# 90° tube-to-port elbow for high-purity chemicals

**Who needs it**
- Builders and maintainers of wet benches and chemical supply lines.
- It joins a plastic tube to a valve, pump or filter where a straight connection has no room.

**What it is**
- A male elbow fitting: a pipe thread at one end, a tube connection at the other.

**Must fit**
- Fluoropolymer tube, 12 mm outside, 10 mm inside.
- Female taper port for an R1/4 male thread, ISO 7-1.
- The tube must be able to leave in any direction around the port.

**Targets**
- 0.7 MPa working and 0.9 MPa proof pressure at 20 °C.
- Liquid up to 150 °C. On hot lines the tube's own, lower pressure rating applies.
- 5 l/min of water with no more than 0.15 bar lost.
- 20 N side load where the tube enters, at 20 °C.
- Within 60 × 32 × 45 mm when tightened, and under 50 g.

**Purity and environment**
- Ultrapure water, hydrofluoric, sulphuric and hydrochloric acid, peroxide and ammonia. The outside sees fumes.
- No metal, rubber, pigment, glue or grease in contact with the liquid.
- No pockets that hold old liquid.

**Fitting and service**
- Fitters wear gloves. They carry tube cutters and hot-air tools, and may prepare the tube's end.
- They must know when the joint is tight without a measuring tool.
- Making the joint must not twist the tube.
- The joint must not work loose. It must allow some further tightening once the plastic has settled.
- It must open and close again for service.

**Making it**
- 30,000 a year.
- We are a clean-room plastics moulder. Every different piece needs its own corrosion-proof tool.
- Assembly is by gloved hand.

## Design

## What the joint has to carry

Pressure tries to push the tube off. Taken over a 14 mm seal, the proof load is 0.9 × π/4 × 14² = 139 N; at working pressure it is 108 N. The clamp load must stay above this, in a plastic that creeps.

The 20 N side load acts about 46 mm from the pipe axis, so the R1/4 neck sees 0.92 N m. That neck is the narrowest loaded section.

The wetted material must resist acids, ammonia and 150 °C, and it must mould. PFA does all of this. PTFE cannot be injection-moulded, and PVDF suffers in strong bases.

## Holding a slippery tube

| Choice | Option | Result |
|---|---|---|
| Tube grip | Ferrule on the outside | Proof thrust on a 12 mm tube is 102 N. At a friction of 0.1 it needs about 1,000 N of squeeze on a 1 mm wall, which creeps when hot |
| | Push-in with a rubber seal | Rubber in the liquid |
| | **Flare over a nose** | Held by shape; hot-air tools can form it |
| Tightness signal | Torque wrench | A measuring tool |
| | Solid stop at the right load | No travel left once the flare settles |
| | **Clicks, then a stop** | Meant to be felt in gloves, with travel in reserve |
| Push on the flare | Nut directly | Nut friction goes straight into the tube |
| | **Loose ring between** | The nut can slip on the ring |

The flared tube is about 15.8 mm across and the ring behind it has a 12.3 mm bore, so the tube cannot pull through.

## Nose and seal

The nose is 14 mm across and 10 mm long, with a 10 mm bore and a 2 mm wall at the tip. Its cone stands at 70° to the axis. At 385 N of clamp load the inward push is 385 / tan 70° = 140 N; a 45° cone would give 385 N and squeeze the tip inward. The axial stress in the nose is 385 / 75 mm² = 5 MPa.

An inside chamfer opens the bore from 10 to 11 mm at the tip, so the seam between tube and nose faces the flow. The bores meet in a ball-ended corner with no blind end.

The impact ring carries a narrow seat, about 0.4 mm wide, parallel to the cone. Both faces are alike, so the fitter cannot put it on backwards. The nut's plain bore guides the ring and lies about 0.3 mm outside the flare, which limits swelling.

## Clicks as a load gauge

The nut thread is M19 × 1.5. Fourteen teeth on the nut's rim pass two opposite lugs on a springy click ring. Since 14 is even, both lugs are pressed together, and clicks come every 1.5 / 14 = 0.107 mm.

The teeth reach the lugs when the nut has moved 0.25 mm past first touch on a 0.9 mm flare wall. The first click follows within about 0.1 mm. I estimate the joint's stiffness at 1,100 N/mm, so the first click marks 0.35 × 1,100 = 385 N. With ±0.2 mm on the lengths and the wall, and a first click that can come up to 0.1 mm sooner, the range is (0.25 − 0.2) × 1,100 = 55 N to about 600 N.

After the first click 0.5 mm remains before the nut's rim stops on the click ring. That is a third of a turn, or four more clicks.

The teeth press each lug in by about 0.4 mm. For a plain hoop 1.6 mm thick and 10.6 mm in mean radius, the strain is 2.1 × 0.8 × 0.8 / 10.6² = 1.2%. At the lugs the hoop has 0.7 mm of room over the neck, so it can move. Two keys on the neck stop it turning. They lie 45° from the lugs, where an oval hoop hardly moves radially.

The thread's lead angle is only 1.5°, so friction holds the nut and the lugs back it up.

## Pipe leg and corner

The R1/4 thread measures 13.157 mm at its gauge plane, 6 mm from the end. It has no hard stop, so the elbow is aimed in its last turn. The bore tapers from 6.5 mm at the end to 6.0 mm at the corner and leaves about 2.5 mm under the thread at the gauge plane.

There the bending stress is 924 N mm / 133 mm³ = 7 MPa, about half of PFA's yield at 20 °C.

At 5 l/min the narrowest bore sees 2.9 m/s. With a loss factor of about 2, the drop is ½ × 1,000 × 2.9² × 2 = 8.4 kPa, or 0.08 bar.

Two flats, 15 mm apart, let a spanner hold the corner while the nut is turned. A small pad lies under the corner.

## Four pieces, four moulds

At 30,000 a year every piece is injection-moulded. Nothing is bought in; the user supplies tube and thread tape.

| Piece | Material | Mould | What it asks of the shape |
|---|---|---|---|
| Body | PFA | Two halves parting in the plane of both legs; slides carry the bore pins, a sleeve forms the nose | Bores taper to the corner; no parting line on the nose |
| Nut | PFA | Cavity and unscrewing core | Inside steps down toward the end; ribs hold the nut as the core turns; teeth point along the pull |
| Impact ring | PVDF, blue | Parts at mid-thickness | No flash on either seat; a 0.5 mm flat keeps the gate's stub off the nut's bore |
| Click ring | ETFE, blue | Parts at the lugs' face | Blind notches open toward the core |

PVDF is stiffer than PFA and keeps the seat's shape. ETFE is tough enough to flex at each click. Both rings stay out of the liquid, so they may be coloured.

The 50 g limit is about 23 cm³ of PFA. With legs of 16.5 mm and a nut of 26 mm the fitting takes about 19 cm³. The nut's ribs, for a hook wrench, are only 0.8 mm high.

## Assembly and fitting

1. Push the click ring over the body's thread, lugs first. Its flats snap 0.3 mm per side behind the bead, and its notches take the keys.
2. Drop the impact ring into the nut.
3. Run the nut on by hand.

On site the fitter tapes and screws in the pipe end, then slides nut and impact ring on the tube. The tube is flared and pushed over the nose, and the nut is turned to the first click.

## Check against the brief

| Target | Verdict |
|---|---|
| 12 × 10 tube, R1/4 port, any direction | Met: the ring's 12.3 mm bore passes the tube, and the nut's 13.8 mm radius clears the port's face, which is still 16.3 mm from the tube's axis with all 9.7 mm of useful thread screwed in |
| 0.7 MPa, proof 0.9 MPa | Not yet met: the lowest estimated clamp load is 55 N, against 108 N at working and 139 N at proof pressure. The clamp must change as named below, then be tested |
| 150 °C | Not yet met: the clamp must change as named below, then be tested |
| Fumes outside | To be tested, above all ammonia on the PVDF ring |
| 5 l/min, 0.15 bar | About 0.08 bar estimated; to be tested |
| 20 N side load | To be worked out as named below, then tested; 7 MPa in plain bending, without the thread's notch effect or creep. A sideways pull also twists the taper thread in its port |
| 60 × 32 × 45 mm | Met: 54.5 × 27.6 × 39.8 at the first click |
| Under 50 g | Met: about 40 g |
| Wetted materials | Met: of the supplied pieces only the natural PFA body is wetted |
| No pockets | Met in the bores; flushing at the nose seam and round the pipe's end in the port is to be tested |
| Tight without a measuring tool | Not yet met: the first click should mark it, but comes at an estimated 55 to 600 N, at the low end too early. It also comes when the impact ring has been left out. With the clamp changed, it must still be felt in gloves |
| No tube wind-up, no loosening | To be tested |
| Further tightening | Met for travel, a third of a turn; the seal it restores is to be tested |
| Opens and closes again | Met: the nut comes right off; the flare's life is to be tested |
| 30,000 a year, gloved assembly | Four moulds, three hand steps; the click ring's snap force is to be tested |

Four weak spots stay open:

- **The first click can come too early, and heat relaxes the seal.** At 150 °C I estimate only about 60 N of clamp load left, which balances 0.4 MPa. After the lightest first click the same share leaves 60 × 55 / 385 = 9 N, or 0.06 MPa. Hot lines must run at reduced pressure. Before release the clamp must change so that it holds the proof pressure when cold and the tube's own hot rating, both with margin, even after the lightest first click. More travel before the click won't do alone: the first click spreads over 0.5 mm, and between 139 N at proof pressure and the 500 N at which the seat beds in, that allows at most 361 / 0.5 = 720 N/mm, against 1,100 now. A softer clamp or closer tolerances have to be worked out, and the load left when hot has to be measured.
- **A new flare must not be run to the stop.** The load there is an estimated 780 N, and from about 500 N the seat beds in for good. At the top of the tolerances the first click already does this. At the stop the impact ring also presses on the nut's end wall with 780 N / 49 mm² = 16 MPa, above PFA's yield of about 14 MPa, and may mark it. The new clamp must also bring the load at the stop below 14 × 49 = 686 N, with margin even at the top of the tolerances, or the ring's bearing face must grow.
- **The impact ring is loose and can be left out.** The nut then still clicks on its way to the stop; the missing drag from the flare is the fitter's only warning. The nut must therefore hold the ring captive, yet free to turn; the snap has to be worked out and may complicate the nut's core. A bead in the nut's bore would have to let the ring past by gloved hand, and itself come off the unscrewing core unharmed.
- **The PFA neck limits side load.** The tube needs support close by, above all when hot; the buyer has yet to agree to that. The neck still has to be worked out for 20 N with notch, creep and twist, and thickened if it falls short; the R1/4 thread fixes its outside, so that takes a narrower bore and costs flow.

The model that follows has none of these changes yet. All four points hold up its release, the clamp and the loose ring above all, since either fault can let hot acid out on someone.

design.py (build123d, millimetres) builds the pieces and their assembly, and ends with product, the parts list, where each made piece names the folder of its shop programs. Its other words: bodies: what moves as one, the first standing still; joins: how the copies of a body hold; joints: a tree, each at 0 in the pose drawn; holds_by: the pair that keeps a setting, or hand, or load; flexible: thin and springy; stops: copies that meet at the end of a range; order: each copy with the way it comes from, and how far; show: about six seconds of the product at work; stands: false if it is held, hung or bolted down; mounted: what a wall, door or bench holds; comes_out: pulls right out; bends: pressed aside as the other moves; yearly: how many are made in a year; spec: the ratings, loads, sizes and flows of such a product.

FILE: design.py
"""PFA male elbow, flare type with click ring: 12 x 10 tube to R1/4."""
from math import atan, cos, degrees, radians, sin, tan

from build123d import *


DRAFT, FINE_DRAFT = 1, 0.6
PLAY = 0.3
ROOT_R = 0.5  # inside corners under load
TUBE_D, TUBE_BORE, FLARE_WALL = 12, 10, 0.9  # the user's tube, and its wall where it is flared

# Pipe end: R1/4 to ISO 7-1, 55 degrees; the standard's round crests and roots are flat
PIPE_D, PIPE_PITCH, PIPE_GAUGE, PIPE_TAPER = 13.157, 1.337, 6, 1 / 16
PIPE_FLANK, PIPE_DEPTH, PIPE_TURNS = 27.5, 0.856, 9
PIPE_TOP, PIPE_L, PIPE_CHAMFER, PIPE_BORE = 26, 13, 1, 6.5

# Body, from the corner's centre
LEG_D = 16.5
FLATS_AF, FLATS_RAMP = 15, 20  # a spanner holds the corner
PAD_W, PAD_DEPTH = 7, 8.7
COLLAR_D, COLLAR_BACK, COLLAR_FACE, COLLAR_ROUND = 25, 11, 15, 2
NECK_D, BEAD_L, BEAD_FLANK = 18.2, 0.8, 30  # the click ring snaps on a neck, behind a plain bead that ends the thread
KEY_CIRCLE, KEY_W, KEY_H, KEY_L = 17, 3.2, 1.6, 1.8  # two keys on the neck stop the ring turning
KEY_FLANK, KEY_TAPER = 60, 10  # they taper to find its notches
THREAD_D, THREAD_PITCH, THREAD_CHAMFER = 19, 1.5, 1  # nut thread M19 x 1.5
NOSE_D, NOSE_L, NOSE_ROUND = 14, 10, 0.5  # takes the flared tube
NOSE_CONE = 70  # to the axis: blunt, so that the seal's load runs down the nose's wall and doesn't fold its tip
TIP_D, TIP_CHAMFER = 11, 0.3  # the inside chamfer opens the seam to the flow

# Nut, from its rim
NUT_D, NUT_L, NUT_WALL = 26, 27.7, 3.5
NUT_CHAMFER, NUT_ROUND = 2, 1.5
NUT_HOLE, NUT_MOUTH = TUBE_D + 0.4, 2.3
NUT_THREAD_L, NUT_LEAD, NUT_LEAD_L = 13.5, 0.4, 1.5  # the lead clears the body's bead
RIBS, RIB_D, RIB_L, RIB_RAMP = 6, 27.6, 12.5, 3
RIM_L, GROOVE_W, GROOVE_FLANK = 3.5, 7.5, 60
TEETH, TOOTH_CIRCLE, TOOTH_L, TOOTH_W = 14, 25.2, 2.5, 1.8
TOOTH_ROUND, TOOTH_DRAFT = 0.5, 2  # their ends are square, so that the first click is a full one
NUT_TURN = -35  # the teeth rest between two clicks

# Impact ring: a separate thrust washer, which the fitter threads on the tube after the nut, either way round
IMPACT_D, IMPACT_T = 16, 3.2
IMPACT_BORE = TUBE_D + 0.3
IMPACT_SEAT = 0.4  # width of a seat in each face, parallel to the nose cone
IMPACT_EDGE = 0.3  # clears the corner of the nut's bore
IMPACT_FLAT = 0.5  # depth of a flat on the rim, which keeps the gate's vestige off the nut's bore

# Click ring, which is also the nut's stop. Two teeth press its two lugs in by 0.4; a click takes 0.1 N m, 7 N at the ribs.
CLICK_D, CLICK_T = 22.8, 3
CLICK_BORE, CLICK_AF, CLICK_LEAD = THREAD_D + 0.6, NECK_D + 0.2, 0.5  # its flats snap 0.3 behind the bead
LUGS, LUG_CIRCLE, LUG_W, LUG_H = 2, 22.4, 1.6, 1
LUG_RAMP, LUG_BACK = 55, 65  # steeper against loosening
LUG_TURN = -45  # from the keys, which then lie where the oval hoop doesn't move
CLICK_TURN = 29  # of the keys from the body mould's pull

# Tightening, as travel of the nut. The first click, 0.1 after the teeth reach the lugs, marks a tight joint: 380 N on the flare.
# Nose, nut and thread are the spring, about 1100 N/mm; at the stop (780 N) they give so far that the flare's wall stays 0.7 thick.
PRELOAD = 0.25  # from touching the flare until the teeth reach the lugs
RESERVE = 0.6  # from there to the stop: a third of a turn after the click, for a flare that has settled

ON_BASE = (Align.CENTER, Align.CENTER, Align.MIN)


def lean(length, angle=DRAFT):
    return length * tan(radians(angle))


# Places that follow from the sizes, with the nut at its stop
AXIS_Z = RIB_D / 2
SHOULDER = PIPE_TOP - PIPE_L
NUT_RIM = COLLAR_FACE + CLICK_T
THREAD_START = NUT_RIM + BEAD_L
NUT_FLOOR = NUT_L - NUT_WALL
IMPACT_AT = NUT_RIM + NUT_FLOOR - IMPACT_T
SEAT_GAP = FLARE_WALL / sin(radians(NOSE_CONE)) - PRELOAD - RESERVE  # along the axis, without a tube
NOSE_TIP = IMPACT_AT - SEAT_GAP + lean((IMPACT_BORE - TIP_D) / 2 + IMPACT_SEAT, 90 - NOSE_CONE)
NOSE_ROOT = NOSE_TIP - NOSE_L
LUG_L = CLICK_T - TOOTH_L + RESERVE


def corner_at(sketch, *point):
    return sketch.vertices().sort_by_distance(point)[0]


def pipe_r(depth):
    """Major radius of the pipe thread at a depth under its end."""
    return (PIPE_D + (depth - PIPE_GAUGE) * PIPE_TAPER) / 2


def pipe_groove():
    """The pipe thread's groove: a tapering helix, turn by turn, that runs out through the end."""
    depths = [(turn + 0.5) * PIPE_PITCH for turn in range(PIPE_TURNS)]
    deep, cone = PIPE_DEPTH + PLAY / 2, atan(PIPE_TAPER / 2)
    with BuildPart() as groove:
        with BuildLine():
            for depth in reversed(depths):
                Helix(PIPE_PITCH / cos(cone), PIPE_PITCH, pipe_r(depth), center=(0, 0, PIPE_TOP - depth), cone_angle=-degrees(cone))
        with BuildSketch(Plane.XZ):
            with Locations((pipe_r(depths[-1]) - PIPE_DEPTH + deep / 2, PIPE_TOP - depths[-1])):
                Trapezoid(PIPE_PITCH / 6 + 2 * lean(deep, PIPE_FLANK), deep, 90 - PIPE_FLANK, rotation=90)
        sweep(is_frenet=True)
    return groove.part


def tube_passage():
    """Bore of the tube leg, with a ball end in the corner."""
    mouth = TUBE_BORE / 2
    corner = mouth - lean(NOSE_TIP, FINE_DRAFT)
    with BuildPart() as passage:
        with BuildSketch():
            with BuildLine():
                Polyline((0, corner), (NOSE_TIP - TIP_CHAMFER, mouth), (NOSE_TIP, TIP_D / 2), (NOSE_TIP, 0), (-corner, 0))
                RadiusArc((-corner, 0), (0, corner), corner)
            make_face()
        revolve(axis=Axis.X)
    return passage.part


def pipe_passage():
    """Bore of the pipe leg."""
    with BuildPart() as passage:
        with BuildSketch(Plane.XY.offset(PIPE_TOP)):
            Circle(PIPE_BORE / 2)
        extrude(amount=-PIPE_TOP, taper=FINE_DRAFT)
    return passage.part


def keys(play=0):
    """The two keys on the neck or, with play, their notches in the click ring."""
    with BuildPart() as pair:
        with BuildSketch():
            with PolarLocations(KEY_CIRCLE / 2, 2):
                Trapezoid(KEY_W + play, KEY_H + play / 2, KEY_FLANK, rotation=-90, align=(Align.CENTER, Align.MIN))
        extrude(amount=KEY_L + play, taper=KEY_TAPER)
    return pair.part


def make_body():
    leg, collar, neck, thread, nose = LEG_D / 2, COLLAR_D / 2, NECK_D / 2, THREAD_D / 2, NOSE_D / 2
    with BuildPart() as body:
        # Pipe leg with its ball corner and taper thread
        with BuildSketch(Plane.XZ) as section:
            with BuildLine():
                Polyline((leg, 0), (leg, SHOULDER - lean(leg - pipe_r(PIPE_L))), (pipe_r(PIPE_L), SHOULDER),
                         (pipe_r(PIPE_CHAMFER), PIPE_TOP - PIPE_CHAMFER), (pipe_r(0) - PIPE_CHAMFER, PIPE_TOP), (0, PIPE_TOP), (0, -leg))
                RadiusArc((leg, 0), (0, -leg), leg)
            make_face()
            fillet(corner_at(section, pipe_r(PIPE_L), SHOULDER), ROOT_R)
        revolve(axis=Axis.Z)
        add(pipe_groove(), rotation=(0, 0, 180), mode=Mode.SUBTRACT)
        # Tube leg
        with BuildSketch(Plane.YZ):
            Circle(leg)
        extrude(amount=leg)
        # Collar, neck, nut thread and nose
        with BuildSketch() as section:
            Polygon((leg, 0), (NOSE_TIP, 0), (NOSE_TIP, TIP_D / 2), (NOSE_TIP - lean(nose - TIP_D / 2, 90 - NOSE_CONE), nose),
                    (NOSE_ROOT, nose + lean(NOSE_L, FINE_DRAFT)), (NOSE_ROOT, thread - THREAD_CHAMFER), (NOSE_ROOT - THREAD_CHAMFER, thread),
                    (NUT_RIM + lean(thread - neck, BEAD_FLANK), thread), (NUT_RIM, neck), (COLLAR_FACE, neck),
                    (COLLAR_FACE - lean(collar - neck), collar), (COLLAR_BACK + lean(collar - leg), collar), (COLLAR_BACK, leg), (leg, leg), align=None)
            fillet(corner_at(section, COLLAR_BACK, collar), COLLAR_ROUND)
            fillet(corner_at(section, COLLAR_BACK, leg), ROOT_R)
            fillet(corner_at(section, NOSE_ROOT, nose), ROOT_R)
            fillet(corner_at(section, NOSE_TIP, nose), NOSE_ROUND)
        revolve(axis=Axis.X)
        # Keys, rooted in the collar
        with Locations(Plane.YZ.offset(COLLAR_FACE - lean(collar - neck))):
            add(keys(), rotation=(0, 0, CLICK_TURN))
        # Spanner flats on both sides of the corner, running out into the legs
        with BuildSketch(Plane.XZ.offset(FLATS_AF / 2), Plane.ZX.offset(FLATS_AF / 2)):
            Rectangle(FLATS_AF, FLATS_AF)
        extrude(amount=leg - FLATS_AF / 2 + PLAY, taper=FLATS_RAMP - 90, mode=Mode.SUBTRACT)
        # Pad under the corner, drafted from the parting
        with BuildSketch(Plane.XZ):
            with Locations((0, -PAD_DEPTH)):
                Rectangle(PAD_W, PAD_W, align=(Align.CENTER, Align.MIN))
        extrude(amount=PAD_W / 2, both=True, taper=DRAFT)
        add([tube_passage(), pipe_passage()], mode=Mode.SUBTRACT)
    return body.part


def nut_room():
    """Inside of the nut: thread, a close bore that backs the flare and guides the impact ring, and the tube hole up to its mouth."""
    thread, pocket, hole = THREAD_D / 2, (IMPACT_D + PLAY) / 2, NUT_HOLE / 2
    with BuildPart() as room:
        with BuildSketch(Plane.XZ) as section:
            Polygon((0, 0), (thread + NUT_LEAD, 0), (thread, NUT_LEAD_L), (thread, NUT_THREAD_L),
                    (pocket + lean(NUT_FLOOR - NUT_THREAD_L, FINE_DRAFT), NUT_THREAD_L + THREAD_CHAMFER), (pocket, NUT_FLOOR),
                    (hole + lean(NUT_WALL - NUT_MOUTH), NUT_FLOOR), (hole, NUT_L - NUT_MOUTH), (0, NUT_L - NUT_MOUTH), align=None)
            fillet(corner_at(section, pocket, NUT_FLOOR), ROOT_R)
        revolve(axis=Axis.Z)
    return room.part


def make_nut():
    barrel, band, ramp_end = NUT_D / 2, RIB_D / 2, RIB_L + RIB_RAMP
    end = barrel - lean(NUT_L - NUT_CHAMFER, FINE_DRAFT)
    with BuildPart() as nut:
        # Raised band, grooved into ribs for the hook wrench
        with BuildSketch(Plane.XZ):
            Polygon((0, 0), (band, 0), (band - lean(RIB_L, FINE_DRAFT), RIB_L), (barrel - lean(ramp_end), ramp_end), (0, ramp_end), align=None)
        revolve(axis=Axis.Z)
        with BuildSketch(Plane.XY.offset(RIM_L)):
            with PolarLocations(barrel, RIBS, start_angle=180 / RIBS):
                Trapezoid(GROOVE_W, RIB_D - NUT_D, GROOVE_FLANK, rotation=90)
        extrude(amount=ramp_end, taper=-DRAFT, mode=Mode.SUBTRACT)
        # Barrel, with a blended chamfer at its end
        with BuildSketch(Plane.XZ) as section:
            Polygon((0, 0), (barrel, 0), (end, NUT_L - NUT_CHAMFER), (end - NUT_CHAMFER, NUT_L), (0, NUT_L), align=None)
            fillet(section.vertices().sort_by_distance((end, NUT_L))[:2], NUT_ROUND)
        revolve(axis=Axis.Z)
        # Teeth that click over the ring's lugs
        with BuildSketch(-Plane.XY):
            with PolarLocations(TOOTH_CIRCLE / 2, TEETH):
                RectangleRounded(TOOTH_W, TOOTH_W, TOOTH_ROUND)
        extrude(amount=TOOTH_L, taper=TOOTH_DRAFT)
        add(nut_room(), mode=Mode.SUBTRACT)
        # Mouth of the tube hole
        with Locations((0, 0, NUT_L - NUT_MOUTH)):
            Cone(NUT_HOLE / 2, NUT_HOLE / 2 + NUT_MOUTH, NUT_MOUTH, align=ON_BASE, mode=Mode.SUBTRACT)
    return nut.part


def make_impact_ring():
    """Alike on both sides of its middle, which is the origin."""
    bore, rim, face = IMPACT_BORE / 2, IMPACT_D / 2, IMPACT_T / 2
    with BuildPart() as ring:
        with BuildSketch(Plane.XZ):
            Polygon((bore, 0), (rim, 0), (rim - lean(face), face - IMPACT_EDGE), (rim - IMPACT_EDGE, face), (bore + IMPACT_SEAT, face),
                    (bore + lean(face), face - lean(IMPACT_SEAT - lean(face), 90 - NOSE_CONE)), align=None)
            mirror(about=Plane.XZ)
        revolve(axis=Axis.Z)
        # Flat for the gate, drafted from the parting
        with BuildSketch():
            with Locations((rim - IMPACT_FLAT, 0)):
                Rectangle(IMPACT_D, IMPACT_D, align=(Align.MIN, Align.CENTER))
        extrude(amount=face, both=True, taper=-DRAFT, mode=Mode.SUBTRACT)
    return ring.part


def click_room():
    """Inside of the click ring: a bore with two flats and their lead-in. The notches are blind, so it seats one way round only."""
    with BuildPart() as room:
        with BuildSketch(Plane.XY.offset(CLICK_T)):
            Circle(CLICK_BORE / 2)
            Rectangle(CLICK_AF, CLICK_D, mode=Mode.INTERSECT)
        extrude(amount=-CLICK_T, taper=-FINE_DRAFT)
        Cone(CLICK_AF / 2 + CLICK_LEAD, CLICK_AF / 2, CLICK_LEAD, align=ON_BASE)
        add(keys(PLAY))
    return room.part


def make_click_ring():
    with BuildPart() as ring:
        with BuildSketch():
            Circle(CLICK_D / 2)
        extrude(amount=CLICK_T, taper=FINE_DRAFT)
        # Lugs, on the collar's side
        with BuildSketch():
            with PolarLocations(LUG_CIRCLE / 2, LUGS, start_angle=LUG_TURN):
                Trapezoid(LUG_W, LUG_H, LUG_RAMP, LUG_BACK, rotation=-90, align=(Align.CENTER, Align.MIN))
        extrude(amount=LUG_L, taper=FINE_DRAFT)
        add(click_room(), mode=Mode.SUBTRACT)
    return ring.part


# The pipe thread is modelled, and its d holds at the gauge plane; the M19 threads are drawn plain
PIPE_THREAD = {"male": True, "d": PIPE_D, "pitch": PIPE_PITCH, "from": [0, 0, PIPE_TOP], "to": [0, 0, PIPE_TOP - (PIPE_TURNS - 0.5) * PIPE_PITCH]}
BODY_THREAD = {"male": True, "d": THREAD_D, "pitch": THREAD_PITCH, "from": [NOSE_ROOT, 0, 0], "to": [THREAD_START, 0, 0]}
NUT_THREAD = {"male": False, "d": THREAD_D, "pitch": THREAD_PITCH, "from": [0, 0, NUT_LEAD_L], "to": [0, 0, NUT_THREAD_L]}

if __name__ == "__main__":
    corner = Location((0, 0, AXIS_Z))
    tube_axis = corner * Plane.YZ.location
    assembly = Compound(children=[
        corner * make_body(),  # Body-1
        tube_axis * Location((0, 0, COLLAR_FACE), CLICK_TURN) * make_click_ring(),  # Click ring-1
        tube_axis * Location((0, 0, IMPACT_AT + IMPACT_T / 2)) * make_impact_ring(),  # Impact ring-1
        tube_axis * Location((0, 0, NUT_RIM), NUT_TURN) * make_nut(),  # Nut-1
    ])

NUT_OFF = round(360 * (NOSE_ROOT - NUT_RIM) / THREAD_PITCH)
BAR = 7

product = {
    "name": "PFA male elbow, 12 mm flared tube to R1/4",
    "yearly": 30000,
    "pieces": {
        "Body": {"folder": "body", "material": "PFA", "finish": "#e4eaf0 plastic", "threads": [PIPE_THREAD, BODY_THREAD]},
        "Nut": {"folder": "nut", "material": "PFA", "finish": "#e4eaf0 plastic", "threads": [NUT_THREAD]},
        "Impact ring": {"folder": "impact_ring", "material": "PVDF", "finish": "#6670c8 plastic"},
        "Click ring": {"folder": "click_ring", "material": "ETFE", "finish": "#2458cc plastic", "flexible": True},
    },
    # The impact ring lies free in the nut and slides out once that is off; on a tube it stands still while the nut turns
    "bodies": {"body": ["Body-1", "Click ring-1"], "nut": ["Nut-1", "Impact ring-1"]},
    # The click ring is captive and keyed, but floats on the collar so that the whole hoop can go oval
    "joins": [["Click ring-1", "Body-1", "snap"]],
    # On a tube, the thread's friction holds the nut and the lugs back it up
    "joints": [{"name": "nut", "type": "screw", "on": "body", "moves": "nut", "at": [NUT_RIM, 0, AXIS_Z], "axis": [1, 0, 0],
                "pitch": THREAD_PITCH, "range": [0, NUT_OFF], "comes_out": True, "holds_by": ["Click ring-1", "Nut-1"]}],
    "stops": [{"joint": "nut", "at": 0, "between": ["Nut-1", "Click ring-1"]}],
    "bends": [["Click ring-1", "Nut-1"]],
    "order": [
        {"put": ["Body-1"]},
        {"put": ["Click ring-1"], "from": [1, 0, 0], "travel": 30},
        {"group": "nut", "steps": [{"put": ["Nut-1"]}, {"put": ["Impact ring-1"], "from": [-1, 0, 0], "travel": 30}]},
        {"put": ["@nut"], "from": [1, 0, 0], "travel": 30},
    ],
    "show": [{"move": {"nut": NUT_OFF}, "seconds": 2.5}, {"move": {"nut": 360}, "seconds": 2}, {"move": {"nut": 0}, "seconds": 1.5}],
    "stands": False,
    "mounted": ["Body-1"],
    "spec": {
        "mates": [["Body-1", "R1/4", [0, 0, AXIS_Z + PIPE_TOP], [0, 0, 1]],
                  ["Body-1", f"flare nose for tube {TUBE_D} x {TUBE_BORE}", [NOSE_TIP, 0, AXIS_Z], [1, 0, 0]]],
        "size": [NUT_RIM + NUT_L + LEG_D / 2, RIB_D, AXIS_Z + PIPE_TOP], "grams": 40,
        # Pressure and liquid temperature are each the most; on a hot line the tube's own, lower pressure rating holds
        "wetted": ["Body-1"], "meets": ["ultrapure water", "HF", "H2SO4", "HCl", "H2O2", "NH4OH"], "bar": BAR, "range_c": [0, 150],
        "loads": [{"in": "Body-1", "bar": BAR}],
        "flows": [{"of": "water", "bar": BAR, "in": [0, 0, AXIS_Z + PIPE_TOP - 1], "out": [NOSE_TIP - 1, 0, AXIS_Z], "bore": 6}],
    },
}
